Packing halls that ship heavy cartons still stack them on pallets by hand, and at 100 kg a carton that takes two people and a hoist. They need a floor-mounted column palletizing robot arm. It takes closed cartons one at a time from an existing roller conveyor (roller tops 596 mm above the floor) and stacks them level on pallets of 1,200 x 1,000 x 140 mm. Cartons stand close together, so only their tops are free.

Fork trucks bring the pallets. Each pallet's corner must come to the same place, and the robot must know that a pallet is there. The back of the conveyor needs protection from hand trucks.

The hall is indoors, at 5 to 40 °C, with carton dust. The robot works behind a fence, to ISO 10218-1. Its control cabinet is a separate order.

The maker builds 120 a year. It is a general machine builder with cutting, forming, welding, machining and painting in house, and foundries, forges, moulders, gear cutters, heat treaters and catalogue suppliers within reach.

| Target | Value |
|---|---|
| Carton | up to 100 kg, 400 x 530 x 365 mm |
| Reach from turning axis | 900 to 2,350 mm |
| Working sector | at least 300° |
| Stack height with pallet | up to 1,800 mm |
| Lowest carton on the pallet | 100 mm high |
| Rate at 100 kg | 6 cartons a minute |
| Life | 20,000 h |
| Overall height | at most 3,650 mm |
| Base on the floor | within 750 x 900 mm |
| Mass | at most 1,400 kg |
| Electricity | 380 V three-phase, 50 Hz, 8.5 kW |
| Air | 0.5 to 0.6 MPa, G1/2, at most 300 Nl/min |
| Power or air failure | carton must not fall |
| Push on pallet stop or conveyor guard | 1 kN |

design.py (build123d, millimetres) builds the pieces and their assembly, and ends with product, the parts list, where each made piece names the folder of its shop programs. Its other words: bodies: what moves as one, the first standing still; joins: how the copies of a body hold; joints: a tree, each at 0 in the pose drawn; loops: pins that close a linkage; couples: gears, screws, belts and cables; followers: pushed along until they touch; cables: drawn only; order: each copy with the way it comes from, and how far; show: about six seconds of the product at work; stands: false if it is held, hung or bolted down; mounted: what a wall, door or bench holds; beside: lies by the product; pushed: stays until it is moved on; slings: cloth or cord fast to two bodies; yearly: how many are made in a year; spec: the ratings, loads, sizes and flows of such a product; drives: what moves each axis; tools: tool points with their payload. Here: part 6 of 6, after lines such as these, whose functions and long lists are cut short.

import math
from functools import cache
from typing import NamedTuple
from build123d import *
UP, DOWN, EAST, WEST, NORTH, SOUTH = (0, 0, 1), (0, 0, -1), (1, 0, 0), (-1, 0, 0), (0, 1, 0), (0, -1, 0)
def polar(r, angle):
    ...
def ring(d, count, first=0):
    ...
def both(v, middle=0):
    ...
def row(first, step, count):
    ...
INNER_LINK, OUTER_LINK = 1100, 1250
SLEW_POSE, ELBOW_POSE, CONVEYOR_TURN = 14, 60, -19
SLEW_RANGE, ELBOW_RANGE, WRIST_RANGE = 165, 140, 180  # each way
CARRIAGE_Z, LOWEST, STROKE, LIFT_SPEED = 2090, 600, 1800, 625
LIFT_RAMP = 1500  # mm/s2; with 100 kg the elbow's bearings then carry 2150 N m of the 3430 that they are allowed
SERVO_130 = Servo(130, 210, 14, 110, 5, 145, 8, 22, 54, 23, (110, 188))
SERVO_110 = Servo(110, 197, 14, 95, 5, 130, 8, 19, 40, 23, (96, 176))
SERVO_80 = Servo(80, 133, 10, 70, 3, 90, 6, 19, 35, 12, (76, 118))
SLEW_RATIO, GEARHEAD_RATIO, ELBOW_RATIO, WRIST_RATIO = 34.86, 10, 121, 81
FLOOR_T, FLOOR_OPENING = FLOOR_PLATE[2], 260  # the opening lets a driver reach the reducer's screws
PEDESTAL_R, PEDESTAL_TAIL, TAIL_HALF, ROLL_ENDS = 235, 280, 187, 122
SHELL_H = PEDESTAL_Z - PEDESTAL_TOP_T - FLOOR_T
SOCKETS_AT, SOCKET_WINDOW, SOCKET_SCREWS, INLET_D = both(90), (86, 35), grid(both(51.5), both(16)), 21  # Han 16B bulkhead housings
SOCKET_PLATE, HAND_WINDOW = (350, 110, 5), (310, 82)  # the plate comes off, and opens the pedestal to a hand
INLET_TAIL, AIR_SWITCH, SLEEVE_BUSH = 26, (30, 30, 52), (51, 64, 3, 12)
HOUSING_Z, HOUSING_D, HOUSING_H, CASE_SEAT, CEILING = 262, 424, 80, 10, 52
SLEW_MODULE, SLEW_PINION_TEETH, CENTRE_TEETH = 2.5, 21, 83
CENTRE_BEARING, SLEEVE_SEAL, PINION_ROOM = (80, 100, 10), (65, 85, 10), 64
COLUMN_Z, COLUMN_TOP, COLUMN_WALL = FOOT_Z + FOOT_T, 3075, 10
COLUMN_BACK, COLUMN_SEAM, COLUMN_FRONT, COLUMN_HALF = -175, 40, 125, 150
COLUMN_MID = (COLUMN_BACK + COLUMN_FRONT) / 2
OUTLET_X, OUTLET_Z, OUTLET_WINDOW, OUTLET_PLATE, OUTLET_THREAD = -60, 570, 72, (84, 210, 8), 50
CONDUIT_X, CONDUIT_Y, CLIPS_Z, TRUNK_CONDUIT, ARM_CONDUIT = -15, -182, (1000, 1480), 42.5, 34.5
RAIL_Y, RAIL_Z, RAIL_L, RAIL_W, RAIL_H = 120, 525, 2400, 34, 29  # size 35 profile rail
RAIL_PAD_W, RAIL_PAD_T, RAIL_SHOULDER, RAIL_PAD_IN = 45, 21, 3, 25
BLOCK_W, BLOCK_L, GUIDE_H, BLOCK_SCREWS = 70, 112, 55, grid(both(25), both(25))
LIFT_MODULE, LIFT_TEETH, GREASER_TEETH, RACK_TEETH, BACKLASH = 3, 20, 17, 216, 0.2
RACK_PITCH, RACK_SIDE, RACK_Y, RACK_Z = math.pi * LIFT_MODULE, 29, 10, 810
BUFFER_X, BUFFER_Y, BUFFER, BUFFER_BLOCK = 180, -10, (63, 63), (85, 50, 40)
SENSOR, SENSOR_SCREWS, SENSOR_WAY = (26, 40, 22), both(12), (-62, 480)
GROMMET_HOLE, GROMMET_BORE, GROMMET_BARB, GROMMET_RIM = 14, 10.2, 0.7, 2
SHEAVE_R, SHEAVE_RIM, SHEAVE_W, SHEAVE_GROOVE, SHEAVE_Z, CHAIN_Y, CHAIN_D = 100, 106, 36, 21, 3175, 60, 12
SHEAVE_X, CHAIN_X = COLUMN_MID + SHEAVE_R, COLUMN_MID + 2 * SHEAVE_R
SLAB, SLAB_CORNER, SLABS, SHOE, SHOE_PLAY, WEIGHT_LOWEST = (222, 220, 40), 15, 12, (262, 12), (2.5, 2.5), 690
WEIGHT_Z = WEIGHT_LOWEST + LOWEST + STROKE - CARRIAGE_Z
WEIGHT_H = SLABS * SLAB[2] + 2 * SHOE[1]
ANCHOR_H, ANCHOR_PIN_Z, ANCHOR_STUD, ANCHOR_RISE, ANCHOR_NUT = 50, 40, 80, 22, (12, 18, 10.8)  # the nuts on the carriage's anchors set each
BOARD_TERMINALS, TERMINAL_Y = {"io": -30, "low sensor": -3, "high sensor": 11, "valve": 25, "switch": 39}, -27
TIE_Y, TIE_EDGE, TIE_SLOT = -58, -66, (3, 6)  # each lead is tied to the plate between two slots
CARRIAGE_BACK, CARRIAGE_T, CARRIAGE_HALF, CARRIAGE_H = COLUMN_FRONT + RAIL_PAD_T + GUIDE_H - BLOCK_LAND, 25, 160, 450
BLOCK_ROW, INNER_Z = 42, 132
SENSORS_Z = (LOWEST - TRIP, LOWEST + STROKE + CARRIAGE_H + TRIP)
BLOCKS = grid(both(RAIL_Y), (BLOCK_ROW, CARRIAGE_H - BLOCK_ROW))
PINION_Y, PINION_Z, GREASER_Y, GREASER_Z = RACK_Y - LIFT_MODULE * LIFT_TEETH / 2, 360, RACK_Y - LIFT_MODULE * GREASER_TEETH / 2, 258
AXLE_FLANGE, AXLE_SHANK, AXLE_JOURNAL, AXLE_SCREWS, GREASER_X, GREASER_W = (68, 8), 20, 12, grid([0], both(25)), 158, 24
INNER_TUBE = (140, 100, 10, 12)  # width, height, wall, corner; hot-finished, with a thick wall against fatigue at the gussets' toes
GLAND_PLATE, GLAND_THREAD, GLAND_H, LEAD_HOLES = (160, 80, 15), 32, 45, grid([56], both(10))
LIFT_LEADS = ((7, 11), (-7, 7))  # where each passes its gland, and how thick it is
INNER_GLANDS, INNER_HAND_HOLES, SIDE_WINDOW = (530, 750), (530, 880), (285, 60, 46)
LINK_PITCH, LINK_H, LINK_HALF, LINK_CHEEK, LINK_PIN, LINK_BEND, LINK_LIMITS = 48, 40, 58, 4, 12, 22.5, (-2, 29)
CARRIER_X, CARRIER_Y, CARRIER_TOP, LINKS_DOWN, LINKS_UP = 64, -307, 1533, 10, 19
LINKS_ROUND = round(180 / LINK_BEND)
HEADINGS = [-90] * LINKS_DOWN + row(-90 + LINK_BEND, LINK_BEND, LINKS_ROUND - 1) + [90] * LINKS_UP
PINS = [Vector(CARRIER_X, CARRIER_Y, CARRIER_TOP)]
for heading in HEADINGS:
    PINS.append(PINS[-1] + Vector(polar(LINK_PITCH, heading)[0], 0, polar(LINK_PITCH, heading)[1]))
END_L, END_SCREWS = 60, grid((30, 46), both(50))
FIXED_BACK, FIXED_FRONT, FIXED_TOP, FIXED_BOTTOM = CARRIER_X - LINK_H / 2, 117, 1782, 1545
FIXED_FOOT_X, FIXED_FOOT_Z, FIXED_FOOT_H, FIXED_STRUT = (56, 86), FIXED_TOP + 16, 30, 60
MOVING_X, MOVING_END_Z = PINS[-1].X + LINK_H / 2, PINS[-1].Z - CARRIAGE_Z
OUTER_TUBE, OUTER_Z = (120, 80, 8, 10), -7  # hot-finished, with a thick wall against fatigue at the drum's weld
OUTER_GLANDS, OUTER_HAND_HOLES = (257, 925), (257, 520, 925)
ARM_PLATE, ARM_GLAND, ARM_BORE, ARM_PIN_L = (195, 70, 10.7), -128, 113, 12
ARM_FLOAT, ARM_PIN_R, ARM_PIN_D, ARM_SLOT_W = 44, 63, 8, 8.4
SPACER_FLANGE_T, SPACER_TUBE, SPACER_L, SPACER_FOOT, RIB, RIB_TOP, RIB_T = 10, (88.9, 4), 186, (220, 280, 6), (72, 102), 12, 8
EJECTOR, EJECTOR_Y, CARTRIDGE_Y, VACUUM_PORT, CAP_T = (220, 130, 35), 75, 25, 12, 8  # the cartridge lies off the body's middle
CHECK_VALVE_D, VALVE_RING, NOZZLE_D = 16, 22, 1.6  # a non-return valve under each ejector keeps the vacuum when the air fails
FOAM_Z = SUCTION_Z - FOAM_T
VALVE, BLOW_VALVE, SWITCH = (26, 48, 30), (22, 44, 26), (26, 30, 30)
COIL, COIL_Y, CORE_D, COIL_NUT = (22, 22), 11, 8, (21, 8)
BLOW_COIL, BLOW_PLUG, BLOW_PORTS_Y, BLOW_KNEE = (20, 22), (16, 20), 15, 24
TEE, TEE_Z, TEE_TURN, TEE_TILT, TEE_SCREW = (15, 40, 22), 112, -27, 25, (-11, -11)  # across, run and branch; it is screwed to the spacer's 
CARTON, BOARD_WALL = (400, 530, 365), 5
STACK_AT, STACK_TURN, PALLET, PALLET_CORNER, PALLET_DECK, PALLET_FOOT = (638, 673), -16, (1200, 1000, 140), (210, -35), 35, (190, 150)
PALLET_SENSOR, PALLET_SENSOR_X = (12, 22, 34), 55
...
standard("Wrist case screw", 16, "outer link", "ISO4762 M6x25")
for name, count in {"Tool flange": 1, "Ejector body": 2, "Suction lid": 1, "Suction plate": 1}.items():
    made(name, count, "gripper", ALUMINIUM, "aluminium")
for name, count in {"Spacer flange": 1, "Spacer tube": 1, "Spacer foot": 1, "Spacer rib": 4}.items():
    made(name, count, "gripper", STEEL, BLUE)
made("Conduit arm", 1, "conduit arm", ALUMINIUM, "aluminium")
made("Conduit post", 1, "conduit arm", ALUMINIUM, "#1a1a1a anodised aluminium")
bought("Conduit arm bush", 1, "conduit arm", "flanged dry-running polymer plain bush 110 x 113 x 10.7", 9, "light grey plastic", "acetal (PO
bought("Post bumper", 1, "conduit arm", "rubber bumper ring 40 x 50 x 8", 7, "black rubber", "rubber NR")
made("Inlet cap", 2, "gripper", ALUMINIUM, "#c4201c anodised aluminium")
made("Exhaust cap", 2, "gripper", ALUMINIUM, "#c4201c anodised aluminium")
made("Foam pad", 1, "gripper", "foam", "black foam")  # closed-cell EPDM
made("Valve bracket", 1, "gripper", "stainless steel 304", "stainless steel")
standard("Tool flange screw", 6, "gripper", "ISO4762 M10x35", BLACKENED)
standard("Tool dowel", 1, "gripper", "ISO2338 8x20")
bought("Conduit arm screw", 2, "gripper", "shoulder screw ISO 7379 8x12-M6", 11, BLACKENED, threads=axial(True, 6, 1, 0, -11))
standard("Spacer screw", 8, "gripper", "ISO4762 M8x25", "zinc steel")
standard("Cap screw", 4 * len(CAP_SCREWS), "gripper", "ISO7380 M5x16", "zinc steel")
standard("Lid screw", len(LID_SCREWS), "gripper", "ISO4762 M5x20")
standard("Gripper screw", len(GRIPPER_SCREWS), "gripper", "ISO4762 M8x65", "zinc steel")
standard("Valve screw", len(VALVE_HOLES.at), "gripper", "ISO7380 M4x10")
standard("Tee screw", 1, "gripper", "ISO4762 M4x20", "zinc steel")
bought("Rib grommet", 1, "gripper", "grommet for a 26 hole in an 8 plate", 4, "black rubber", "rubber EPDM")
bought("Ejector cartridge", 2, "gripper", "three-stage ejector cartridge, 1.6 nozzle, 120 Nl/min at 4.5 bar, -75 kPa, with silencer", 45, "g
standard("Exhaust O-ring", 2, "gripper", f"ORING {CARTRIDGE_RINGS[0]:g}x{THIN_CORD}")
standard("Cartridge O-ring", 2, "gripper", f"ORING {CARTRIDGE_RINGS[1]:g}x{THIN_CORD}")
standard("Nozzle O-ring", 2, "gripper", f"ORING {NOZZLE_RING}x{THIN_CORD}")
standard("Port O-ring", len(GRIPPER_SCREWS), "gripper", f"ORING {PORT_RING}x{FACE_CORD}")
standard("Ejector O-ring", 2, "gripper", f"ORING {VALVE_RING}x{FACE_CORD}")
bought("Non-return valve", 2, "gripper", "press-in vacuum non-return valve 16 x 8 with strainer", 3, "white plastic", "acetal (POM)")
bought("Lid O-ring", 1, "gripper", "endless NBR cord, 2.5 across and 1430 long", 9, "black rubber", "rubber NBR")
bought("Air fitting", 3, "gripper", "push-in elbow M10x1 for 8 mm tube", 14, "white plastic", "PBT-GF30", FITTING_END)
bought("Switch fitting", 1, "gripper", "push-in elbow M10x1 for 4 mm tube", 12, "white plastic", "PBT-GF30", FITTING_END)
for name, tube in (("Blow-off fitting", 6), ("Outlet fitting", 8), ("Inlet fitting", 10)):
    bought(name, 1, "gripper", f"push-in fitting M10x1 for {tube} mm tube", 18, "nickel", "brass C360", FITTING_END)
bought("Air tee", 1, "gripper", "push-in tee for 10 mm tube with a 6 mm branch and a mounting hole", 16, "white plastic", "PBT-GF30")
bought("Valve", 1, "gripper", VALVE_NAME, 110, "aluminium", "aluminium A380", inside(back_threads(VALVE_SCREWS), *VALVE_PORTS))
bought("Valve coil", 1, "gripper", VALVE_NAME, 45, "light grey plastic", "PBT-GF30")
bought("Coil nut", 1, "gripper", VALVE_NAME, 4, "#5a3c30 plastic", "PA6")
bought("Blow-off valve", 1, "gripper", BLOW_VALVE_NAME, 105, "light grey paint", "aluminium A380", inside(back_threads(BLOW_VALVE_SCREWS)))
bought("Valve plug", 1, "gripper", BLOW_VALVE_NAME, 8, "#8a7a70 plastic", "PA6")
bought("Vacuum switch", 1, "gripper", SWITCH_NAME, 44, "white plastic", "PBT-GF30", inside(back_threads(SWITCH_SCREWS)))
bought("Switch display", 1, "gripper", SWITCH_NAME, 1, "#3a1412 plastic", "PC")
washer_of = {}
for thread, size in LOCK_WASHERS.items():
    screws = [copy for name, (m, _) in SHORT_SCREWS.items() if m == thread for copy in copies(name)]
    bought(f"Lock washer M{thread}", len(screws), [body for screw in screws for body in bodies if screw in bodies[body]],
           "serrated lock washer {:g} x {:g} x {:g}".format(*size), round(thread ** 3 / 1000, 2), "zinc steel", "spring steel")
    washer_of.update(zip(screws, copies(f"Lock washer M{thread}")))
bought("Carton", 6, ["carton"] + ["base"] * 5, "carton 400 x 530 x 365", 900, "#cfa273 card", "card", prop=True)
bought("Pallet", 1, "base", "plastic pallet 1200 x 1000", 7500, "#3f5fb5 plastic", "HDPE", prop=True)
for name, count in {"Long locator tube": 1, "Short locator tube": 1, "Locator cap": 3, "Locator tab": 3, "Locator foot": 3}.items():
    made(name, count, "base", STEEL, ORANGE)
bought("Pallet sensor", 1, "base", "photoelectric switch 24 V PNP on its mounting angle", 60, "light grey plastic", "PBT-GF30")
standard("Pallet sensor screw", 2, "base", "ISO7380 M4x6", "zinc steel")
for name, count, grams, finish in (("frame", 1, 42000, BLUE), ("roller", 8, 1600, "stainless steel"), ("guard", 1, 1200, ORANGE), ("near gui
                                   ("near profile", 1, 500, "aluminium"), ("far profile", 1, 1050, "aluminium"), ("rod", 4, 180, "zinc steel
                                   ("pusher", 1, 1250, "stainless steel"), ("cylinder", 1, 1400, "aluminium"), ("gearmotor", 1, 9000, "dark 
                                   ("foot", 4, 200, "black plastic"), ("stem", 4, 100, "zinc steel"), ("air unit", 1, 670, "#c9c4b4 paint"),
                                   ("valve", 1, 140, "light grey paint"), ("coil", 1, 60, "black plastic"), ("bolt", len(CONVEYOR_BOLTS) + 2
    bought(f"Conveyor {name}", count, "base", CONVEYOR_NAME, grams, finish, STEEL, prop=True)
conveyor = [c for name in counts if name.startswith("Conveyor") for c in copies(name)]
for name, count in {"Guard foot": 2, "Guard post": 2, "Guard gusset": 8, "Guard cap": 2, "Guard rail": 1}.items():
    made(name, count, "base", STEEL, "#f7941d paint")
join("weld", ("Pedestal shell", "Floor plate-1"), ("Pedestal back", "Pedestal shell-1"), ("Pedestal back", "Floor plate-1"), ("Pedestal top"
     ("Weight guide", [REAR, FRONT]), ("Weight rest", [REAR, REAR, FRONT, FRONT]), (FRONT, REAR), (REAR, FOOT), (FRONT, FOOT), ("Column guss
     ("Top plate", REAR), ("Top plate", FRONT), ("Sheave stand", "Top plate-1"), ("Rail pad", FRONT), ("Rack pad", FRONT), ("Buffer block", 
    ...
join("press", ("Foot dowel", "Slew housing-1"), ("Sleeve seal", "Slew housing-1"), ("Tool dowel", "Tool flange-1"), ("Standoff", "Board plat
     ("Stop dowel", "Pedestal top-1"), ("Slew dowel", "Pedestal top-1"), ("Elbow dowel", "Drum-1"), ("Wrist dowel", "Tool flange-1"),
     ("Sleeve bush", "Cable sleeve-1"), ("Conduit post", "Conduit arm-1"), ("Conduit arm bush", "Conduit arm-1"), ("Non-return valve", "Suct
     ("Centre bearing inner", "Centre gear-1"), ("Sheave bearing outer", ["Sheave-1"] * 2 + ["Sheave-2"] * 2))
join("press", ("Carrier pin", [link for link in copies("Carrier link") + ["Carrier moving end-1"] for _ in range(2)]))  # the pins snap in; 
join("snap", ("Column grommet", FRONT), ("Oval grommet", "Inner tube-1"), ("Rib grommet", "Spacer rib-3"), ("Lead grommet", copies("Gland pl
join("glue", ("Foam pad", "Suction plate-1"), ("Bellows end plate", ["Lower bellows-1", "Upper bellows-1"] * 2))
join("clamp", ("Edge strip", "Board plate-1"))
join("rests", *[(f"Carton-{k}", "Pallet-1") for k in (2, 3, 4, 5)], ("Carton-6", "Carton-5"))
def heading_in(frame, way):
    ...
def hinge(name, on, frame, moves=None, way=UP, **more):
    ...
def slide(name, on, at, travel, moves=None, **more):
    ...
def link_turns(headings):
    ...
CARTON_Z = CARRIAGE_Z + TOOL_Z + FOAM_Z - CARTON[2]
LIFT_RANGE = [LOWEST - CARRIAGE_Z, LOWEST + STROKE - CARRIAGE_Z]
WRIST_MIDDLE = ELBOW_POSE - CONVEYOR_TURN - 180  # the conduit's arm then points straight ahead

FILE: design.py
joints = [
    hinge("slew", "base", Pos(0, 0, HOUSING_Z - 40), "column", range=both(SLEW_RANGE, -SLEW_POSE)),
    slide("lift", "column", (COLUMN_FRONT + RAIL_PAD_T + RAIL_H / 2, 0, CARRIAGE_Z + CARRIAGE_H / 2), LIFT_RANGE, "carriage"),
    hinge("elbow", "carriage", ELBOW_CASE * Pos(0, 0, -18), "outer link", range=both(ELBOW_RANGE, -ELBOW_POSE)),
    hinge("wrist", "outer link", WRIST_CASE * Pos(0, 0, -14), "gripper", range=both(WRIST_RANGE, WRIST_MIDDLE)),
    hinge("centre gear", "column", CENTRE_BEARINGS[1] * Pos(0, 0, CENTRE_BEARING[2] / 2)),
    hinge("slew rotor", "column", SLEW_ROTOR),
    hinge("lift pinion", "carriage", GEARHEAD),
    hinge("lift rotor", "carriage", LIFT_MOTOR),
    hinge("greaser pinion", "carriage", GREASER_AXLE * Pos(0, 0, AXLE_END + GREASER_W / 2)),
    hinge("elbow rotor", "carriage", ELBOW_MOTOR),
    hinge("wrist rotor", "outer link", WRIST_MOTOR),
    hinge("conduit arm", "gripper", CONDUIT_ARM * Pos(0, 0, ARM_PLATE[2] / 2), range=both(ARM_FLOAT), holds_by="load"),  # the outer link pushes it by its post
    hinge("near sheave", "column", SHEAVES[0]),
    hinge("far sheave", "column", SHEAVES[1]),
    slide("counterweight", "column", (COLUMN_MID, 0, WEIGHT_Z + WEIGHT_H / 2), [-LIFT_RANGE[1], -LIFT_RANGE[0]]),
    *[hinge(link, before, Pos(pin), way=SOUTH, limp=True, range=[limit - turn for limit in LINK_LIMITS])
      for link, before, pin, turn in zip(LINK_BODIES, ["column", *LINK_BODIES], PINS, link_turns(HEADINGS))],
    {**slide("carton", "gripper", (TOOL * Pos(0, 0, FOAM_Z)).position, [0, CARTON_Z - ROLLER_Z], loose=True), "axis": list(DOWN)},  # held by the vacuum until the valve lets go
]
couples = [
    {"follows": "centre gear", "drive": "slew", "ratio": SLEW_RATIO, "between": ["Centre gear-1", "Slew crank-1"], "unit": True},
    {"follows": "slew rotor", "drive": "centre gear", "ratio": -CENTRE_TEETH / SLEW_PINION_TEETH, "between": ["Slew pinion-1", "Centre gear-1"]},
    {"follows": "lift pinion", "drive": "lift", "ratio": -360 / (RACK_PITCH * LIFT_TEETH), "between": ["Lift pinion-1", "Rack-1"]},
    {"follows": "greaser pinion", "drive": "lift", "ratio": -360 / (RACK_PITCH * GREASER_TEETH), "between": ["Greaser pinion-1", "Rack-1"]},
    {"follows": "lift rotor", "drive": "lift pinion", "ratio": GEARHEAD_RATIO, "between": ["Gearhead sun-1", "Gearhead planet-1"], "unit": True},
    {"follows": "elbow rotor", "drive": "elbow", "ratio": ELBOW_RATIO, "between": ["Elbow input gear-1", "Elbow crank-1"], "unit": True},
    {"follows": "wrist rotor", "drive": "wrist", "ratio": WRIST_RATIO, "between": ["Wrist input gear-1", "Wrist crank-1"], "unit": True},
    {"follows": "counterweight", "drive": "lift", "ratio": -1, "cable": True},  # by two leaf chains
    *[{"follows": sheave, "drive": "lift", "ratio": -math.degrees(1 / SHEAVE_R), "cable": True} for sheave in ("near sheave", "far sheave")],
]


def via(body, frame, *points):
    """Points of a cable, each with its direction, in the frame of the piece that leads it."""
    return [[body, [round(v, 2) for v in (frame * Pos(at)).position], heading_in(frame, Vector(way).normalized())] for at, way in points]


def beside(path, offset, across):
    """The same way for one lead of a bundle."""
    shifted = []
    for body, at, way in path:
        u = (Vector(across) - Vector(way) * Vector(across).dot(Vector(way))).normalized()
        shifted.append([body, [round(v, 2) for v in Vector(at) + u * offset[0] + Vector(way).cross(u) * offset[1]], way])
    return shifted


def arch(first, start, second, end, rise, drop, late=0.75):
    """A conduit's loop from one gland up and over to the next."""
    a, b = start.position, end.position
    chord = Vector(b.X - a.X, b.Y - a.Y, 0)
    spot = lambda share, z: Vector(a.X, a.Y, z) + chord * share
    bow = chord.length / 2
    shoulder, flat = a.Z + rise - 0.14 * bow, chord.normalized()
    return (via(first, WORLD, (a + Vector(0, 0, 16), UP), (spot(0, a.Z + max(rise - 1.1 * bow, 50)), UP), (spot(0.25, shoulder), flat + Vector(0, 0, 0.6)))
            + via(second, WORLD, (spot(late, shoulder), flat - Vector(0, 0, 0.6)), (spot(1, a.Z + rise - drop * bow), DOWN), (b + Vector(0, 0, 16), DOWN))), flat.cross(Vector(UP))


def into_plug(body, plug, servo):
    return via(body, plug, ((0, 0, 2.7 * servo.socket + 8), DOWN), ((0, 0, 1.5 * servo.socket), DOWN))


WORLD = Location()
ELBOW_ARCH, ELBOW_ACROSS = arch("carriage", GLANDS[1], "outer link", GLANDS[2], 275, 0.9, 0.8)
WRIST_ARCH, WRIST_ACROSS = arch("outer link", GLANDS[3], "conduit arm", GLANDS[4], 300, 1.6)
TRUNK = via("column", WORLD, ((OUTLET_X, -COLUMN_HALF - 24, OUTLET_Z), SOUTH), ((OUTLET_X, -292, 735), UP),
            *[((CONDUIT_X, CONDUIT_Y, z), UP) for z in (CLIPS_Z[0] - 20, CLIPS_Z[1], FIXED_BOTTOM + 50)])
THICKNESS = {"slew power": 11, "slew encoder": 7, "io": 8, "lift power": LIFT_LEADS[0][1], "lift encoder": LIFT_LEADS[1][1], "elbow power": 10, "elbow encoder": 7,
             "wrist power": 8, "wrist encoder": 7, "air": 10, "valve": 5, "switch": 5}
IN_SLEEVE = dict(zip(["air", "slew power", "slew encoder", "wrist encoder", "lift power", "lift encoder", "elbow power", "elbow encoder", "wrist power", "io"], [(0, 0), *ring(36, 9, 160)]))
IN_TRUNK = dict(zip(["lift power", "air", "valve", "elbow power", "switch", "wrist power", "lift encoder", "elbow encoder", "wrist encoder"], [(0, 0), *ring(24, 8)]))
IN_CARRIER = dict(zip(IN_TRUNK, (-34, 0, 10, -21, 17, -10, 25, 33, 41)))
IN_ARCH = dict(zip(["air", "valve", "wrist power", "wrist encoder", "switch"], ring(14, 5)))
IN_RIB = {"air": (-3.5, 0), "valve": (5, 3), "switch": (5, -3)}


def from_base(lead):
    a, b = IN_SLEEVE[lead]
    y = 0 if lead == "air" else (SOCKETS_AT[1] if "power" in lead else SOCKETS_AT[0]) + 1.6 * a
    tail, z = -PEDESTAL_TAIL - SOCKET_PLATE[2] + (INLET_TAIL + AIR_SWITCH[2] - 16 if lead == "air" else 22), FLOOR_T + SHELL_H / 2
    return (via("base", BASE, ((tail, y, z), EAST), ((-95, b + 0.2 * y, 62 - a), EAST), ((a, b, 132), UP), ((a, b, HOUSING_Z), UP))
            + via("column", WORLD, ((a, b, COLUMN_Z + 20), UP)))


def from_board(lead):
    u = BOARD_TERMINALS[lead]
    return via("column", BOARD_AT, ((u, TERMINAL_Y - 4, 6), SOUTH), ((u, TIE_EDGE + 2, 0), SOUTH), ((u, TIE_EDGE - 4, 0), SOUTH), ((u, TIE_EDGE - 38, -34), DOWN), ((u, TIE_EDGE - 38, -90), DOWN))


def backward(path):
    return [[body, at, [-v for v in way]] for body, at, way in path[::-1]]


def to_inner_link(lead):
    """Out of the column's foot, up the trunk conduit, round the carrier and through the moving bracket."""
    (a, b), y = IN_TRUNK[lead], CARRIER_Y + IN_CARRIER[lead]
    start = from_base(lead) if lead in IN_SLEEVE else from_board(lead)
    trunk = beside(via("column", WORLD, ((OUTLET_X, -COLUMN_HALF + 25, OUTLET_Z), SOUTH)) + TRUNK, (a, b), EAST)
    over = via("column", WORLD, ((55 + a, -212, FIXED_TOP - FIXED_STRUT - 26 + b), (0.6, -0.8, 0)), ((CARRIER_X, y, CARRIER_TOP + END_L + 30), DOWN))
    links = [via(body, Pos(pin) * Rot(0, -heading, 0), ((LINK_PITCH / 2, IN_CARRIER[lead], 0), EAST))[0] for body, pin, heading in zip(LINK_BODIES, PINS, HEADINGS)]
    x = SIDE_WINDOW[0] + a
    return start + trunk + over + links + via("carriage", CARRIAGE, ((PINS[-1].X, y, MOVING_END_Z + END_L + 10), UP), ((x, -175, INNER_Z + b), NORTH),
                                              ((x, -INNER_TUBE[0] / 2 + 8, INNER_Z + b), NORTH), ((400, -a, INNER_Z + b), EAST))


def to_outer_link(lead):
    a, b = IN_ARCH[lead]
    inner = via("carriage", CARRIAGE, ((INNER_GLANDS[1] - 90, b, INNER_Z - 15 - a), EAST))
    through = via("carriage", GLANDS[1], ((0, 0, -18), UP)) + ELBOW_ARCH + via("outer link", GLANDS[2], ((0, 0, -18), DOWN))
    outer = via("outer link", OUTER, *[((x, b, OUTER_Z - 10 + a), EAST) for x in (OUTER_GLANDS[0] + 80, OUTER_GLANDS[1] - 80)])
    return to_inner_link(lead) + inner + beside(through, (a, b), ELBOW_ACROSS) + outer


def to_gripper(lead):
    through = via("outer link", GLANDS[3], ((0, 0, -18), UP)) + WRIST_ARCH + via("conduit arm", POST, ((0, 0, -25), DOWN))
    return to_outer_link(lead) + beside(through, IN_ARCH[lead], WRIST_ACROSS)


def into_angle_plug(body, plug, servo):
    return via(body, plug, ((1.5 * servo.socket + 8, 0, PLUG_KNEE), WEST), ((servo.socket / 2, 0, PLUG_KNEE), WEST))


def motor_leads(axis, body, motor, servo, ways, end=into_plug):
    leads = (f"{axis} power", f"{axis} encoder")
    return [cable(THICKNESS[lead], ways(lead, k, plug) + end(body, plug, servo)) for k, (lead, plug) in enumerate(zip(leads, plug_places(motor, servo)))]


def cable(d, through, finish="black rubber"):
    return {"d": d, "finish": finish, "through": through}


def slew_way(lead, k, plug):
    side, z = 2 * k - 1, plug.position.Z
    return from_base(lead) + via("column", WORLD, ((-60, side * 86, z + 10), WEST), ((-255, side * 86, z + 10), WEST), ((-308, side * 42, z + 8), (0, -side, 0)))


def lift_way(lead, k, plug):
    y, x = LIFT_LEADS[k][0], plug.position.X
    return (to_inner_link(lead) + via("carriage", CARRIAGE, ((INNER_GLANDS[0] - 60, y, INNER_Z), EAST))
            + via("carriage", INNER_PLATES[0], ((0, y, -3), UP), ((0, y, GLAND_PLATE[2] + GLAND_H), UP)) + via("carriage", CARRIAGE, (((x + INNER_GLANDS[0]) / 2 - 20, 58, PINION_Z - 68), (-1, 1, 1)), ((x - 75, 70, PINION_Z + 60), UP)))


def out_of_plate(body, plate, k):
    x, y = LEAD_HOLES[k]
    return via(body, plate, ((x - 45, y, -50), EAST), ((x, y, -4), UP), ((x, y, GLAND_PLATE[2] + GROMMET_RIM), UP))


def elbow_way(lead, k, plug):
    return to_inner_link(lead) + out_of_plate("carriage", INNER_PLATES[1], k)


def wrist_way(lead, k, plug):
    return to_outer_link(lead) + out_of_plate("outer link", OUTER_PLATES[1], k) + via("outer link", OUTER_PLATES[1], ((105, LEAD_HOLES[k][1], 42), EAST))


def sensor_lead(lead, z, side):
    x, y, low = COLUMN_FRONT + 6, SENSOR_WAY[0] + 2.3 * side, SENSOR_WAY[1]
    rise = [((COLUMN_FRONT + GROMMET_RIM, y, low), EAST), ((x + 10, y, low + 14), UP), ((x, y, low + 50), UP), ((x, y, z - 30), UP), ((x + 4, BUFFER_Y - SENSOR[0] / 2, z), NORTH)]
    return cable(4, from_board(lead) + via("column", WORLD, ((70, y, low), EAST), ((COLUMN_FRONT - 10, y, low), EAST), *rise), "grey rubber")


def chain(y, sheave):
    over = [((SHEAVE_X + polar(SHEAVE_R, a)[0], y, SHEAVE_Z + polar(SHEAVE_R, a)[1]), (polar(1, a + 90)[0], 0, polar(1, a + 90)[1])) for a in row(0, 45, 5)]
    return cable(CHAIN_D, via("carriage", CARRIAGE, ((CHAIN_X, y, CARRIAGE_H + ANCHOR_RISE + ANCHOR_PIN_Z), UP)) + via("column", WORLD, *over[:2]) + via(sheave, WORLD, over[2])
                 + via("column", WORLD, *over[3:]) + via("counterweight", WEIGHT, ((0, y, WEIGHT_H + ANCHOR_PIN_Z), DOWN)), BLACKENED)


def through_rib(lead):
    """Down from the conduit's arm, and through the rib's grommet."""
    u, v = IN_RIB[lead]
    return to_gripper(lead) + via("gripper", RIB_GROMMET, ((u + 18, v + 56, 62), (-0.1, -1, -0.4)), ((u, v, 4), DOWN), ((u, v, -RIB_T - 4), DOWN))


def into_fitting(fitting):
    return via("gripper", fitting, ((0, 0, 22), DOWN), ((0, 0, 8), DOWN))


def into_elbow(fitting):
    knee, arm = ELBOW_FITTING
    return via("gripper", fitting, ((0, arm, knee), SOUTH), ((0, 8, knee), SOUTH))


AIR_TUBE, EJECTOR_TUBE, LEAD = "#1546c0 plastic", "#1c9be0 plastic", "light grey rubber"

# Rails, all from the cabinet, which is left out: 380 V three-phase, 8.5 kW, to four servo drives with braking resistors; 24 V 5 A to brakes, sensors and valves.
#   Slew motor   drive 1, 6 A, limited to 12 A; brake 24 V 0.9 A from the brake relay    slew power 4 x 2.5 + 2 x 1 mm2; slew encoder to drive 1
#   Lift motor   drive 2, 8 A, 24 A peak; brake 24 V 0.9 A from the brake relay          lift power 4 x 2.5 + 2 x 1 mm2; lift encoder to drive 2
#   Elbow motor  drive 3, 4 A, 12 A peak; brake 24 V 0.7 A from the brake relay          elbow power 4 x 1.5 + 2 x 0.5 mm2; elbow encoder to drive 3
#   Wrist motor  drive 4, 2 A, 6 A peak; brake 24 V 0.5 A from the brake relay           wrist power 4 x 0.75 + 2 x 0.5 mm2; wrist encoder to drive 4
#   Junction board: 24 V 1 A and the signals by the io cable; it feeds the two overtravel sensors (to the safety relay), the vacuum switch (input 1) and, by one
#   four-core lead, the suction valve (output 1 shuts the ejectors) and the blow-off valve (output 2).
#   The air pressure switch (input 2) ends at the signal socket, the pallet sensor (input 3)
#   at the cabinet. Slew and lift take two 16 A poles of the power socket for each phase; the drives' breakers are in the cabinet.
#   The socket's earth goes to the earth bolt beside it; the green-yellow core of each power lead earths its motor and the link that this is screwed to.
#   The leads are rated for 360 degrees a metre, and twist by 206 over the 0.8 m from the sockets to the column's outlet; their plugs are wired once they are laid.
#   Cable ties, at the board, on the column's face, at the carrier's ends and on the gripper's spacer, are left out
# Stops: the robot works behind a fence. On a stop button or the gate switch the safety relay has all four drives ramp down, and after 0.8 s takes their torque
#   off and drops the four spring brakes; on an overtravel sensor or a power cut it does both at once. The elbow's brake alone stops 100 kg within 50 degrees.
# Air: 0.5 to 0.6 MPa from the conveyor's air unit; the two ejectors take 260 Nl/min, which loses 0.15 bar in the tube. Without current the valve goes on
#   sucking. When the air fails, the non-return valves shut the vacuum in, and the pressure switch has the controller set the carton down.
cables = [
    *motor_leads("slew", "column", SLEW_MOTOR, SERVO_130, slew_way),
    *motor_leads("lift", "carriage", LIFT_MOTOR, SERVO_130, lift_way, into_angle_plug),
    *motor_leads("elbow", "carriage", ELBOW_MOTOR, SERVO_110, elbow_way),
    *motor_leads("wrist", "outer link", WRIST_MOTOR, SERVO_80, wrist_way),
    cable(THICKNESS["io"], from_base("io") + via("column", WORLD, ((-5, 25, 520), UP)) + backward(from_board("io")), "grey rubber"),
    *[sensor_lead(*lead) for lead in zip(("low sensor", "high sensor"), SENSORS_Z, (1, -1))],
    cable(4, via("base", SOCKETS[0], ((30, 0, -22), DOWN)) + via("base", EARTH_LUG, ((-48, -18, 34), (0.3, 1, 0)), ((-22, 0, 3), EAST)), "#9bbf1e plastic"),  # earth, 6 mm2
    cable(THICKNESS["valve"], through_rib("valve") + via("gripper", TOOL, ((-24, -76, -138), (0.5, 0.1, 1)), ((-6, -62, -49), (0.1, 0.1, 1)), ((16, -53, -29), (1, 0.5, 0)), ((40, -52, -51), (0.2, -0.2, -1)),
                                                         ((60, -116, -121), (1, -0.8, -0.6))) + via("gripper", VALVE_PLUG_AT, ((0, 0, BLOW_PLUG[1] + 6), DOWN)), LEAD),
    cable(THICKNESS["switch"], through_rib("switch") + via("gripper", TOOL, ((-20, -93, -148), (0.5, -0.1, 1)), ((4, -72, -72), (0.3, 0, 1)), ((24, -77, -57), (1, -0.4, 0)), ((40, -98, -82), (0, -0.4, -1)),
                                                           ((43, -148, -189), (-0.1, -0.7, -1)), ((67, -173, -231), EAST), ((99, -140, -189), (0.2, 1, 0.8)))
          + via("gripper", SWITCH_AT, ((SWITCH[0] / 2, -SWITCH[1] / 2, 4), NORTH)), LEAD),
    cable(3, via("gripper", VALVE_PLUG_AT, ((BLOW_PLUG[0] / 2, 0, BLOW_PLUG[1] / 2), EAST)) + via("gripper", TOOL, ((146, -50, -128), NORTH), ((144, -6, -126), NORTH))
          + via("gripper", COIL_AT, ((-COIL[0] / 2 - 11, 0, COIL[1] / 2), EAST)), LEAD),
    cable(THICKNESS["air"], through_rib("air") + via("gripper", TOOL, ((-7, -81, -135), (0.5, 0, 1))) + via("gripper", TEE_AT, ((-TEE[1] / 2, 0, 0), EAST), ((-8, 0, 0), EAST)), AIR_TUBE),
    cable(THICKNESS["air"], via("gripper", TEE_AT, ((8, 0, 0), EAST), ((TEE[1] / 2, 0, 0), EAST)) + via("gripper", TOOL, ((85, 21, -54), (1, 0.5, -0.2))) + into_fitting(VALVE_INLET), AIR_TUBE),
    cable(6, via("gripper", TEE_AT, ((0, -8, 0), SOUTH), ((0, -TEE[2], 0), SOUTH)) + via("gripper", TOOL, ((80, -2, -114), (1, -0.2, -0.1)))
          + via("gripper", BLOW_VALVE_AT, ((0, BLOW_PORTS_Y, BLOW_KNEE), EAST)), AIR_TUBE),
    cable(8, backward(into_fitting(VALVE_OUTLETS[0])) + via("gripper", TOOL, ((127, 2, -199), (0.2, -1, -0.2))) + into_elbow(FITTINGS[0]), EJECTOR_TUBE),
    cable(8, backward(into_elbow(SIDE_OUTLET)) + into_elbow(FITTINGS[1]), EJECTOR_TUBE),
    cable(4, via("gripper", SWITCH_AT, ((SWITCH[0] / 2, SWITCH[1] / 2 + 4, 4), NORTH)) + via("gripper", TOOL, ((117, 4, -186), DOWN), ((116, 2, -203), DOWN)) + into_elbow(SWITCH_FITTING), AIR_TUBE),
    cable(6, via("gripper", BLOW_VALVE_AT, ((BLOW_VALVE[0] + 9, BLOW_PORTS_Y, 0), EAST), ((BLOW_VALVE[0] + 34, BLOW_PORTS_Y + 2, -28), (-0.1, 0, -1))) + into_fitting(BLOW_FITTING), AIR_TUBE),
    cable(4, via("base", AIR_SWITCH_AT, ((AIR_SWITCH[0] / 2, 0, -34), EAST)) + via("base", SOCKETS[1], ((-34, 0, -22), UP)), "grey rubber"),
    cable(4, via("carriage", PUMP_AT, (PUMP_OUTLET, EAST)) + via("carriage", GREASER_AXLE, ((130, 0, 42), WEST), ((26, 0, 42), WEST)), "clear"),  # grease tube
    cable(4, via("base", PALLET_SENSOR_AT, ((PALLET_SENSOR_X - 6, -PALLET_SENSOR[1] / 2, 26), SOUTH), ((90, -65, -20), (0.5, -0.5, -0.7)), ((160, -130, 2 - LOCATOR_H), (0.8, -0.6, 0)))),
    cable(TRUNK_CONDUIT, TRUNK, "black plastic"), cable(ARM_CONDUIT, ELBOW_ARCH, "black plastic"), cable(ARM_CONDUIT, WRIST_ARCH, "black plastic"),  # corrugated conduits
    *[chain(y, sheave) for y, sheave in zip(both(CHAIN_Y), ("near sheave", "far sheave"))],  # leaf chains LH0844
    # The conveyor's own motor cable and air hoses
    cable(16, via("base", CONVEYOR, ((sum(MOTOR_BARS_X) / 2, 226, MOTOR_BARS_Z[1] + 50), NORTH), ((195, 310, 325), (0.3, 0.1, -1)), ((215, 340, 200), (-0.1, 0, -1)), ((110, 295, 110), (-0.8, -0.45, -0.3)),
                  ((-35, 130, 55), (-0.3, -1, -0.15)), ((-45, -60, 48), SOUTH), ((-30, -260, 100), (0, -1, 0.6)), ((-58, -352, 240), UP), ((-58, -362, 450), UP),
                  ((-30, -391, 520), (0.7, -0.3, 0.8)), ((40, -393, 552), EAST), ((112, -393, 552), EAST))),
    cable(8, via("base", AIR_UNIT, ((80, -26, 445), EAST), ((130, -26, 375), DOWN), ((170, -22, 338), EAST)) + via("base", CONVEYOR_NEAR, ((141, -12, 500), UP), ((141, -12, 520), UP)), LEAD),
    cable(8, via("base", AIR_UNIT, ((-110, -26, 445), WEST), ((-142, -26, 410), DOWN), ((-45, 30, 280), (0.4, 0.8, -0.6)), ((-30, 130, 100), (0, 0.3, -1)), ((-30, 240, 4), NORTH)), LEAD),
    *[cable(6, via("base", CONVEYOR_NEAR, ((x, -12, 590), UP), ((x - 45, -12 - out, 628), WEST), ((-40, -20 - out, 618), WEST))
            + via("base", CYLINDER_AT, ((-CYLINDER[0] / 2 - 22 - out, -CYLINDER[1] - 6 - out, 10), UP), ((-CYLINDER[0] / 2 - 2 - out, y - 3 * out, CYLINDER[2] + 38), (1, out / 7, 0)),
                  ((-CYLINDER[0] / 4, y, CYLINDER[2] + 14), DOWN)), AIR_TUBE) for x, out, y in ((130, 0, -CYLINDER[1]), (152, 8, -34))],
]


def listed(names):
    names = [names] if isinstance(names, str) else names
    return [copy for name in names for copy in (copies(name) if name in counts else [name])]


def put(names, way=None, travel=60, frame=WORLD):
    return {"put": listed(names), **({"from": heading_in(frame, way), "travel": travel} if way else {})}


def singly(names, way, travel=60, frame=WORLD):
    return [put(copy, way, travel, frame) for copy in listed(names)]


def from_each_side(name, travel=60, frame=WORLD):
    """The first half of the copies comes from -y, the rest from +y."""
    half = counts[name] // 2
    return [put(copies(name)[:half], SOUTH, travel, frame), put(copies(name)[half:], NORTH, travel, frame)]


def group(name, steps, way=None, travel=60, frame=WORLD):
    return [{"group": name, "steps": steps}, put(f"@{name}", way, travel, frame)]


def with_washers(steps):
    """A screw's lock washer goes in just before it, and the same way."""
    done = []
    for step in steps:
        washers = [washer_of[copy] for copy in step.get("put", ()) if copy in washer_of]
        if washers:
            done.append({**step, "put": washers})
        done.append({**step, "steps": with_washers(step["steps"])} if "group" in step else step)
    return done


def gland_plates(*numbers):
    glands, grommets = [listed(["Lead gland", "Conduit gland"])[k - 1] for k in numbers], [copy for name in ("Lead grommet", "Blind grommet") for copy in copies(name, *numbers)]
    return [put(copies("Gland plate", *numbers), UP), put(copies("Gland plate screw", *[4 * k - j for k in numbers for j in range(4)]), UP), put(glands + grommets, UP)]


def servo_on_reducer(axis, motor, k):
    steps = [put(motor), put(f"{axis} motor O-ring", DOWN), put(f"{axis} input gear", DOWN), put(f"Input screw-{k}", DOWN)]
    return [*group(f"{axis.lower()} motor", steps, UP, 150), put(f"{axis} motor screw", UP, 200),
            put(f"{axis} plug", EAST, 40, ELBOW_MOTOR if axis == "Elbow" else WRIST_MOTOR)]


def reducer_from_below(axis, reducer):
    return [*group(f"{axis.lower()} reducer", [put(reducer), put(f"{axis} O-ring", UP, 30)], DOWN, 80), put(f"{axis} case screw", DOWN, 80)]


gearhead = listed(["Gearhead housing", "Gearhead bearing", "Gearhead shaft", "Gearhead planet", "Gearhead sun"])
order = [
    *group("base", [
        put("Floor plate"), put("Pedestal shell", UP), put("Pedestal back", UP, 130), put("Pedestal top", UP),
        put(["Pedestal O-ring", "Slew dowel", "Stop dowel"], UP), put(slew_reducer, UP), put("Slew carrier screw", DOWN, 200),
        *group("sleeve", [put("Cable sleeve"), put("Sleeve O-ring", UP, 220), put("Sleeve bush-1", DOWN), put("Sleeve bush-2", UP)], DOWN, 360), put("Sleeve screw", DOWN, 200),
        *group("socket plate", [put("Socket plate"), put(["Power socket", "Signal socket", "Air inlet"], WEST, 40, BASE), put("Socket screw", WEST, 40, BASE),
                                *singly(["Inlet nut", "Air pressure switch", "Earth lug", "Earth bolt"], EAST, 80, BASE), put("Earth nut", WEST, 30, BASE)], WEST, 90, BASE),
        put("Socket plate screw", WEST, 30, BASE)]),
    put("Anchor stud", UP, 70), put("Anchor washer", UP), put("Anchor nut", UP),
    put(["Inner slew stop", "Outer slew stop"], UP, 120), put("Stop screw", UP, 120), *[put(pad, UP, 20, at) for pad, at in zip(copies("Stop pad"), STOP_PADS)], put("Slew O-ring", UP, 100),
    *group("centre gear", [put("Centre gear"), put(["Centre bearing inner-1", "Centre bearing outer-1"], DOWN, 30), put(["Centre bearing inner-2", "Centre bearing outer-2"], UP, 30)], UP, 120),
    put("Centre spring", UP, 40),
    *group("slew housing", [put("Slew housing"), put("Slew dog", DOWN, 90), *[put(screw, UP, 20, at) for screw, at in zip(copies("Dog screw"), DOG_SCREWS)],
                            put("Foot dowel", UP), *[put(f"Grease plug-{k + 1}", UP, 20, GREASE_PLUGS[k]) for k in (0, 1)]], UP, 130),
    put("Bonded washer", UP, 30), put("Slew case screw", UP, 90), put("Sleeve seal", UP, 30),
    *group("slew motor", [put(slew_motor), put("Slew motor O-ring", DOWN, 70), put("Slew pinion", DOWN), put("End washer-1", DOWN), put("End screw-1", DOWN)], UP, 90), put("Slew motor screw", UP, 230),
    *group("column", [
        put("Rear channel"), put(["Weight guide-1", *copies("Weight rest", 1, 2)], EAST, 250),
        *group("front", [put("Front channel"), put(["Weight guide-2", *copies("Weight rest", 3, 4)], WEST, 100)], EAST),
        put("Foot flange", DOWN), *from_each_side("Column gusset"), put("Top plate", UP), put("Sheave stand", UP), put("Rack pad", EAST), put("Rail pad", EAST),
        put("Buffer block", EAST), put("Bellows bracket", EAST), *from_each_side("Hoist boss"), *from_each_side("Hoist ring"),
        put("Rail", EAST), put("Rail screw", EAST), put("Rack", EAST), put("Rack screw", EAST),
        *[{"put": [f"Buffer-{k}"], "path": [[0, 0, way * 30], [80, 0, 0]]} for k, way in ((1, 1), (2, -1))], put(["Overtravel sensor", "Column grommet"], EAST), put("Sensor screw", EAST),
        put("Blanking screw", SOUTH)], UP, 230),
    *singly("Foot screw", UP, 55), put("Slew plug", WEST, 40),
    *group("counterweight", [put("Weight slab-1"), *singly(["Weight shoe-1", *copies("Weight slab")[1:-1], "Weight shoe-2", f"Weight slab-{SLABS}"], UP), put("Tie rod", UP, 560), put("Tie washer", DOWN), put("Tie nut", DOWN),
                             put("Weight anchor", UP)], UP, 2300),
    *[step for k in (1, 2) for step in group(f"sheave {k}", [put(f"Sheave-{k}"), *[put([f"Sheave bearing inner-{2 * k - j}", f"Sheave bearing outer-{2 * k - j}"], way, 30)
                                                                                  for j, way in ((1, SOUTH), (0, NORTH))]], UP, 200)],
    put(["Middle spacer", "Outer spacer"], UP, 150), put("Sheave shaft", SOUTH, 300), put("Shaft set screw", UP, 30),
    *[{"put": [f"Guide block-{k}"], "path": [[0, 0, RAIL_Z + RAIL_L + BLOCK_L / 2 + 2 - CARRIAGE_Z - z], [120, 0, 0]]} for k, (_, z) in enumerate(BLOCKS, 1)],
    *group("carriage", [
        put("Carriage plate"), put("Carriage rib", WEST), *singly("Carriage lug", WEST), put("Inner tube", EAST), *from_each_side("Wing gusset"), put("Knee gusset", DOWN), put("Elbow housing", EAST, 150), put("Elbow stop", DOWN),
        put(gearhead, EAST, 90), put("Gearhead screw", EAST, 110), put("Motor adapter", EAST), put("Adapter screw", EAST),
        put("Oval grommet", SOUTH, 120), put("Lift pinion", WEST), put("End washer-2", WEST), put("End screw-2", WEST),
        put("Greaser axle", EAST, 80), put("Axle screw", EAST, 30), put("Greaser pinion", WEST), put("Greaser washer", WEST), put("Greaser screw", WEST),
        *group("near anchor", [put("Carriage anchor-1"), put("Chain nut-1", DOWN, 80)], UP, 100), *group("far anchor", [put("Carriage anchor-2"), put("Chain nut-2", DOWN, 80)], UP, 100),
        put(copies("Chain nut", 3, 4), DOWN, 30)], EAST, 150),
    *[put(copies("Block screw", *row(4 * k + 1, 1, 4)), EAST) for k in range(4)],
    *gland_plates(1, 2), put(lift_motor, EAST, 80), put("Lift motor screw", EAST, 230), put("Lift plug", UP, 40), put("Grease nipple-1", SOUTH, 30),
    *reducer_from_below("Elbow", elbow_reducer), put(copies("Grease plug", 3, 4), UP, 80), *servo_on_reducer("Elbow", elbow_motor, 1),
    *group("outer link", [put("Outer tube"), put("Drum", WEST, 120, OUTER), put("Wrist housing", EAST, 100, OUTER), *from_each_side("Fin gusset", 120, OUTER),
                          put("Stop peg", UP, 130), put("Zero mark", WEST, 30, OUTER), put("Elbow dowel", UP)], DOWN, 80),
    put("Drum screw", DOWN, 110), put("Drum cover", DOWN), put("Drum cover screw", DOWN), *gland_plates(3, 4), put("Grease nipple-2", SOUTH, 30, OUTER),
    *reducer_from_below("Wrist", wrist_reducer), put(copies("Grease plug", 5, 6), UP, 80), *servo_on_reducer("Wrist", wrist_motor, 2),
    *group("tool flange", [put("Tool flange"), put("Tool dowel", DOWN), put("Wrist dowel", UP),
                           *group("conduit arm", [put("Conduit arm"), put("Conduit arm bush", DOWN), put("Conduit post", UP), put("Post bumper", UP), put("Conduit gland-4", UP)], UP), put("Conduit arm screw", UP)], DOWN, 160),
    put("Tool flange screw", DOWN),
    *group("spacer", [put("Spacer foot"), put("Spacer tube", UP), put("Spacer rib", UP, 200), put("Spacer flange", UP), put("Rib grommet", UP, 25, RIB_GROMMET)], DOWN), put("Spacer screw", DOWN, 230),
    *group("gripper", [
        put("Suction plate"), put(["Lid O-ring", "Port O-ring"], UP), put("Suction lid", UP), put("Lid screw", DOWN), put(["Switch fitting", "Blow-off fitting", "Non-return valve", "Ejector O-ring"], UP),
        *[step for k in (1, 2) for step in group(f"ejector {k}", [
            put(f"Ejector body-{k}"),
            *group(f"cartridge {k}", [put(f"Ejector cartridge-{k}"), put(f"Exhaust O-ring-{k}", WEST, 90, TOOL), put([f"Cartridge O-ring-{k}", f"Nozzle O-ring-{k}"], EAST, 90, TOOL)], EAST, 230, TOOL),
            put(f"Inlet cap-{k}", EAST, 30, TOOL), put(f"Exhaust cap-{k}", WEST, 30, TOOL),
            put(copies("Cap screw", *row(5 * k - 4, 1, 5)), EAST, 30, TOOL), put(f"Air fitting-{k}", EAST, 30, TOOL), put(copies("Cap screw", *row(5 * k + 6, 1, 5)), WEST, 30, TOOL)], UP)],
        put("Foam pad", DOWN)], DOWN),
    *group("valves", [
        put("Valve bracket"), put(["Valve", "Valve coil", "Coil nut"], EAST, 30, TOOL), put(["Blow-off valve", "Valve plug"], EAST, 30, TOOL),
        put(["Vacuum switch", "Switch display"], EAST, 30, TOOL), put("Valve screw", WEST, 30, TOOL),
        put("Inlet fitting", UP, 20), put("Outlet fitting", DOWN, 20), put("Air fitting-3", NORTH, 20, TOOL)], UP, 60),
    put("Gripper screw", UP, 150), put("Air tee", UP, 20, TEE_AT), put("Tee screw", UP, 30, TEE_AT),
    *group("outlet", [put("Outlet plate"), put("Trunk gland", SOUTH), put("Gland nut", NORTH)], SOUTH), put("Outlet screw", SOUTH), put("Conduit clip", SOUTH), put("Clip screw", SOUTH),
    *group("board", [put("Board plate"), put("Edge strip", DOWN, 20), put("Standoff", EAST, 20), put("Junction board", WEST), put("Board screw", WEST)], WEST), put("Board plate screw", WEST),
    *group("fixed bracket", [put("Fixed bracket"), put("Fixed bracket back", WEST), put("Carrier fixed end", DOWN), put("Fixed end screw", WEST)], SOUTH), put("Fixed bracket screw", SOUTH),
    *from_each_side("Side cover"), put("Grease pump", NORTH), *from_each_side("Side cover screw"),
    *group("moving bracket", [put("Moving bracket"), put("Carrier moving end", WEST), put("Moving end screw", EAST)], SOUTH, 120), put("Moving bracket screw", SOUTH),
    *[put(link, UP if abs(turn) < 1 else EAST, 50, Pos(pin) * Rot(0, -heading, 0)) for link, pin, heading, turn in zip(copies("Carrier link"), PINS, HEADINGS, link_turns(HEADINGS))],
    put(copies("Carrier pin")[::2], SOUTH, 12), put(copies("Carrier pin")[1::2], NORTH, 12),
    *group("lower bellows", [put("Lower bellows"), *singly(["Bellows end plate-1", "End frame-1"], DOWN), *singly(["Bellows end plate-3", "Carriage frame-1"], UP),
                             put(copies("Bellows screw", 1, 2, 3, 4), DOWN, 20), put(copies("Bellows screw", 9, 10, 11, 12), UP, 20)], EAST, 400),

    *group("upper bellows", [put("Upper bellows"), *singly(["Bellows end plate-2", "End frame-2"], UP), *singly(["Bellows end plate-4", "Carriage frame-2"], DOWN),
                             put(copies("Bellows screw", 5, 6, 7, 8), UP, 20), put(copies("Bellows screw", 13, 14, 15, 16), DOWN, 20)], EAST, 130),
    put("Frame spacer", EAST), put("Lower frame screw", UP, 30), put("Upper frame screw", DOWN, 50), *singly("Frame screw", EAST, 30),
    *group("rear cover", [put("Cover wrap"), *from_each_side("Cover side")], WEST, 220), *from_each_side("Cover screw"),
    *group("hood", [put("Hood wrap"), *from_each_side("Hood side"), put("Hood apron", DOWN, 100)], UP, 300), *from_each_side("Hood screw"),
    *group("locator", [put("Long locator tube"), put("Short locator tube", NORTH, 60, LOCATOR), *singly(["Locator cap", "Locator tab", "Locator foot"], UP, 100)], UP, 100),
    put("Pallet sensor", UP), put("Pallet sensor screw", UP),
    *group("guard rail", [put("Guard rail"), put("Guard post-1", WEST, 60, CONVEYOR), put("Guard post-2", EAST, 60, CONVEYOR), put("Guard foot", DOWN), put("Guard gusset", UP), put("Guard cap", UP)], UP, 100),
    put(conveyor, EAST, 900, CONVEYOR), put("Pallet", UP, 200), *singly(copies("Carton", 2, 3, 4, 5, 6), UP, 400), put("Carton-1", DOWN, 200),
]


def carrier_at(lift):
    """The links' turns while the carrier's bend rolls along at half the carriage's speed."""
    first = LINKS_DOWN - 1 - lift / 2 / LINK_PITCH
    turns = link_turns([-90 + LINK_BEND * min(max(k - first, 0), LINKS_ROUND) for k in range(len(HEADINGS))])
    return {link: round(now - drawn, 2) for link, now, drawn in list(zip(LINK_BODIES, turns, link_turns(HEADINGS)))[1:-2]}


def arm_over(place):
    """Slew, elbow and wrist that bring the gripper over this place."""
    x, y, _ = place.position
    elbow = math.acos((x * x + y * y - INNER_LINK ** 2 - OUTER_LINK ** 2) / (2 * INNER_LINK * OUTER_LINK))
    slew = math.degrees(math.atan2(y, x) - math.atan2(OUTER_LINK * math.sin(elbow), INNER_LINK + OUTER_LINK * math.cos(elbow)))
    elbow = math.degrees(elbow) - ELBOW_POSE
    return {"slew": slew, "elbow": elbow, "wrist": STACK_TURN - CONVEYOR_TURN - slew - elbow - 180}


def lift_time(run, total):
    """Seconds to this point of a move that starts and ends on the ramp."""
    ramp = min(LIFT_SPEED ** 2 / 2 / LIFT_RAMP, total / 2)
    speed = math.sqrt(2 * LIFT_RAMP * ramp)
    on_ramp = lambda way: math.sqrt(2 * min(way, ramp) / LIFT_RAMP)
    return on_ramp(run) + (min(max(run, ramp), total - ramp) - ramp) / speed + on_ramp(ramp) - on_ramp(total - run)


def hoist(start, end, left_at=None):
    """Runs the lift, a link of the carrier at a time."""
    step = 2 * LINK_PITCH
    marks = sorted([k * step for k in range(-20, 20) if min(start, end) < k * step < max(start, end)], reverse=end < start) + [end]
    clock = lambda lift: lift_time(abs(lift - start), abs(end - start))
    return [{"move": {"lift": lift, **carrier_at(lift), **({} if left_at is None else {"carton": lift - left_at})}, "seconds": round(clock(lift) - clock(before), 3), "steady": True}
            for before, lift in zip([start, *marks], marks)]


PICK, PLACE = ROLLER_Z - CARTON_Z, PALLET[2] + CARTON[2] - CARTON_Z
show = [*hoist(0, PICK), *hoist(PICK, -96), {"move": arm_over(STACK * STACKED[1]), "seconds": 1.8}, *hoist(-96, PLACE), *hoist(PLACE, -96, PLACE)]

product = {
    "name": "Column palletizing robot, 100 kg, 2350 mm",
    "yearly": 120,
    "pieces": pieces,
    "bodies": bodies,
    "joins": joins,
    "joints": joints,
    "couples": couples,
    "followers": [{"joint": "conduit arm", "between": ["Post bumper-1", "Outer tube-1"], "pushed": True}],
    "loops": [{"between": [LINK_BODIES[-1], "carriage"], "at": list(PINS[-1]), "axis": list(NORTH)}],
    "slings": [[bellows, "column", "carriage"] for bellows in ("Lower bellows-1", "Upper bellows-1")],
    "drives": [
        {"joint": "slew", "by": ["Slew motor-1", "Slew rotor-1"], "rated": 1210, "peak": 2400, "speed": 85, "brake": True},  # held to what the elbow can follow
        {"joint": "lift", "by": ["Lift motor-1", "Lift rotor-1"], "rated": 4500, "peak": 11000, "speed": LIFT_SPEED, "brake": True},
        {"joint": "elbow", "by": ["Elbow motor-1", "Elbow rotor-1"], "rated": 460, "peak": 1380, "speed": 148, "brake": True},
        {"joint": "wrist", "by": ["Wrist motor-1", "Wrist rotor-1"], "rated": 155, "peak": 410, "speed": 220, "brake": True},
    ],
    "tools": [{"on": "Foam pad-1", "at": list((TOOL * Pos(0, 0, FOAM_Z)).position), "payload_kg": 100}],
    "cables": cables,
    "order": with_washers(order),
    "show": show,
    "stands": False,
    "mounted": ["Floor plate-1", *copies("Anchor stud"), *copies("Locator foot"), *copies("Guard foot"), *copies("Conveyor foot")],
    "beside": ["Pallet-1"],  # it stands loose on the floor against the locator
    "spec": {"grams": 1200000, "volts": 380, "watts": 8500,
             "flows": [{"of": "air", "bar": 5, "in": list((at * Pos(0, 0, EJECTOR[0] / 2 - 10)).position), "out": list((at * Pos(0, 0, 2 - EJECTOR[0] / 2)).position), "bore": NOZZLE_D}
                       for at in CARTRIDGES]},
}
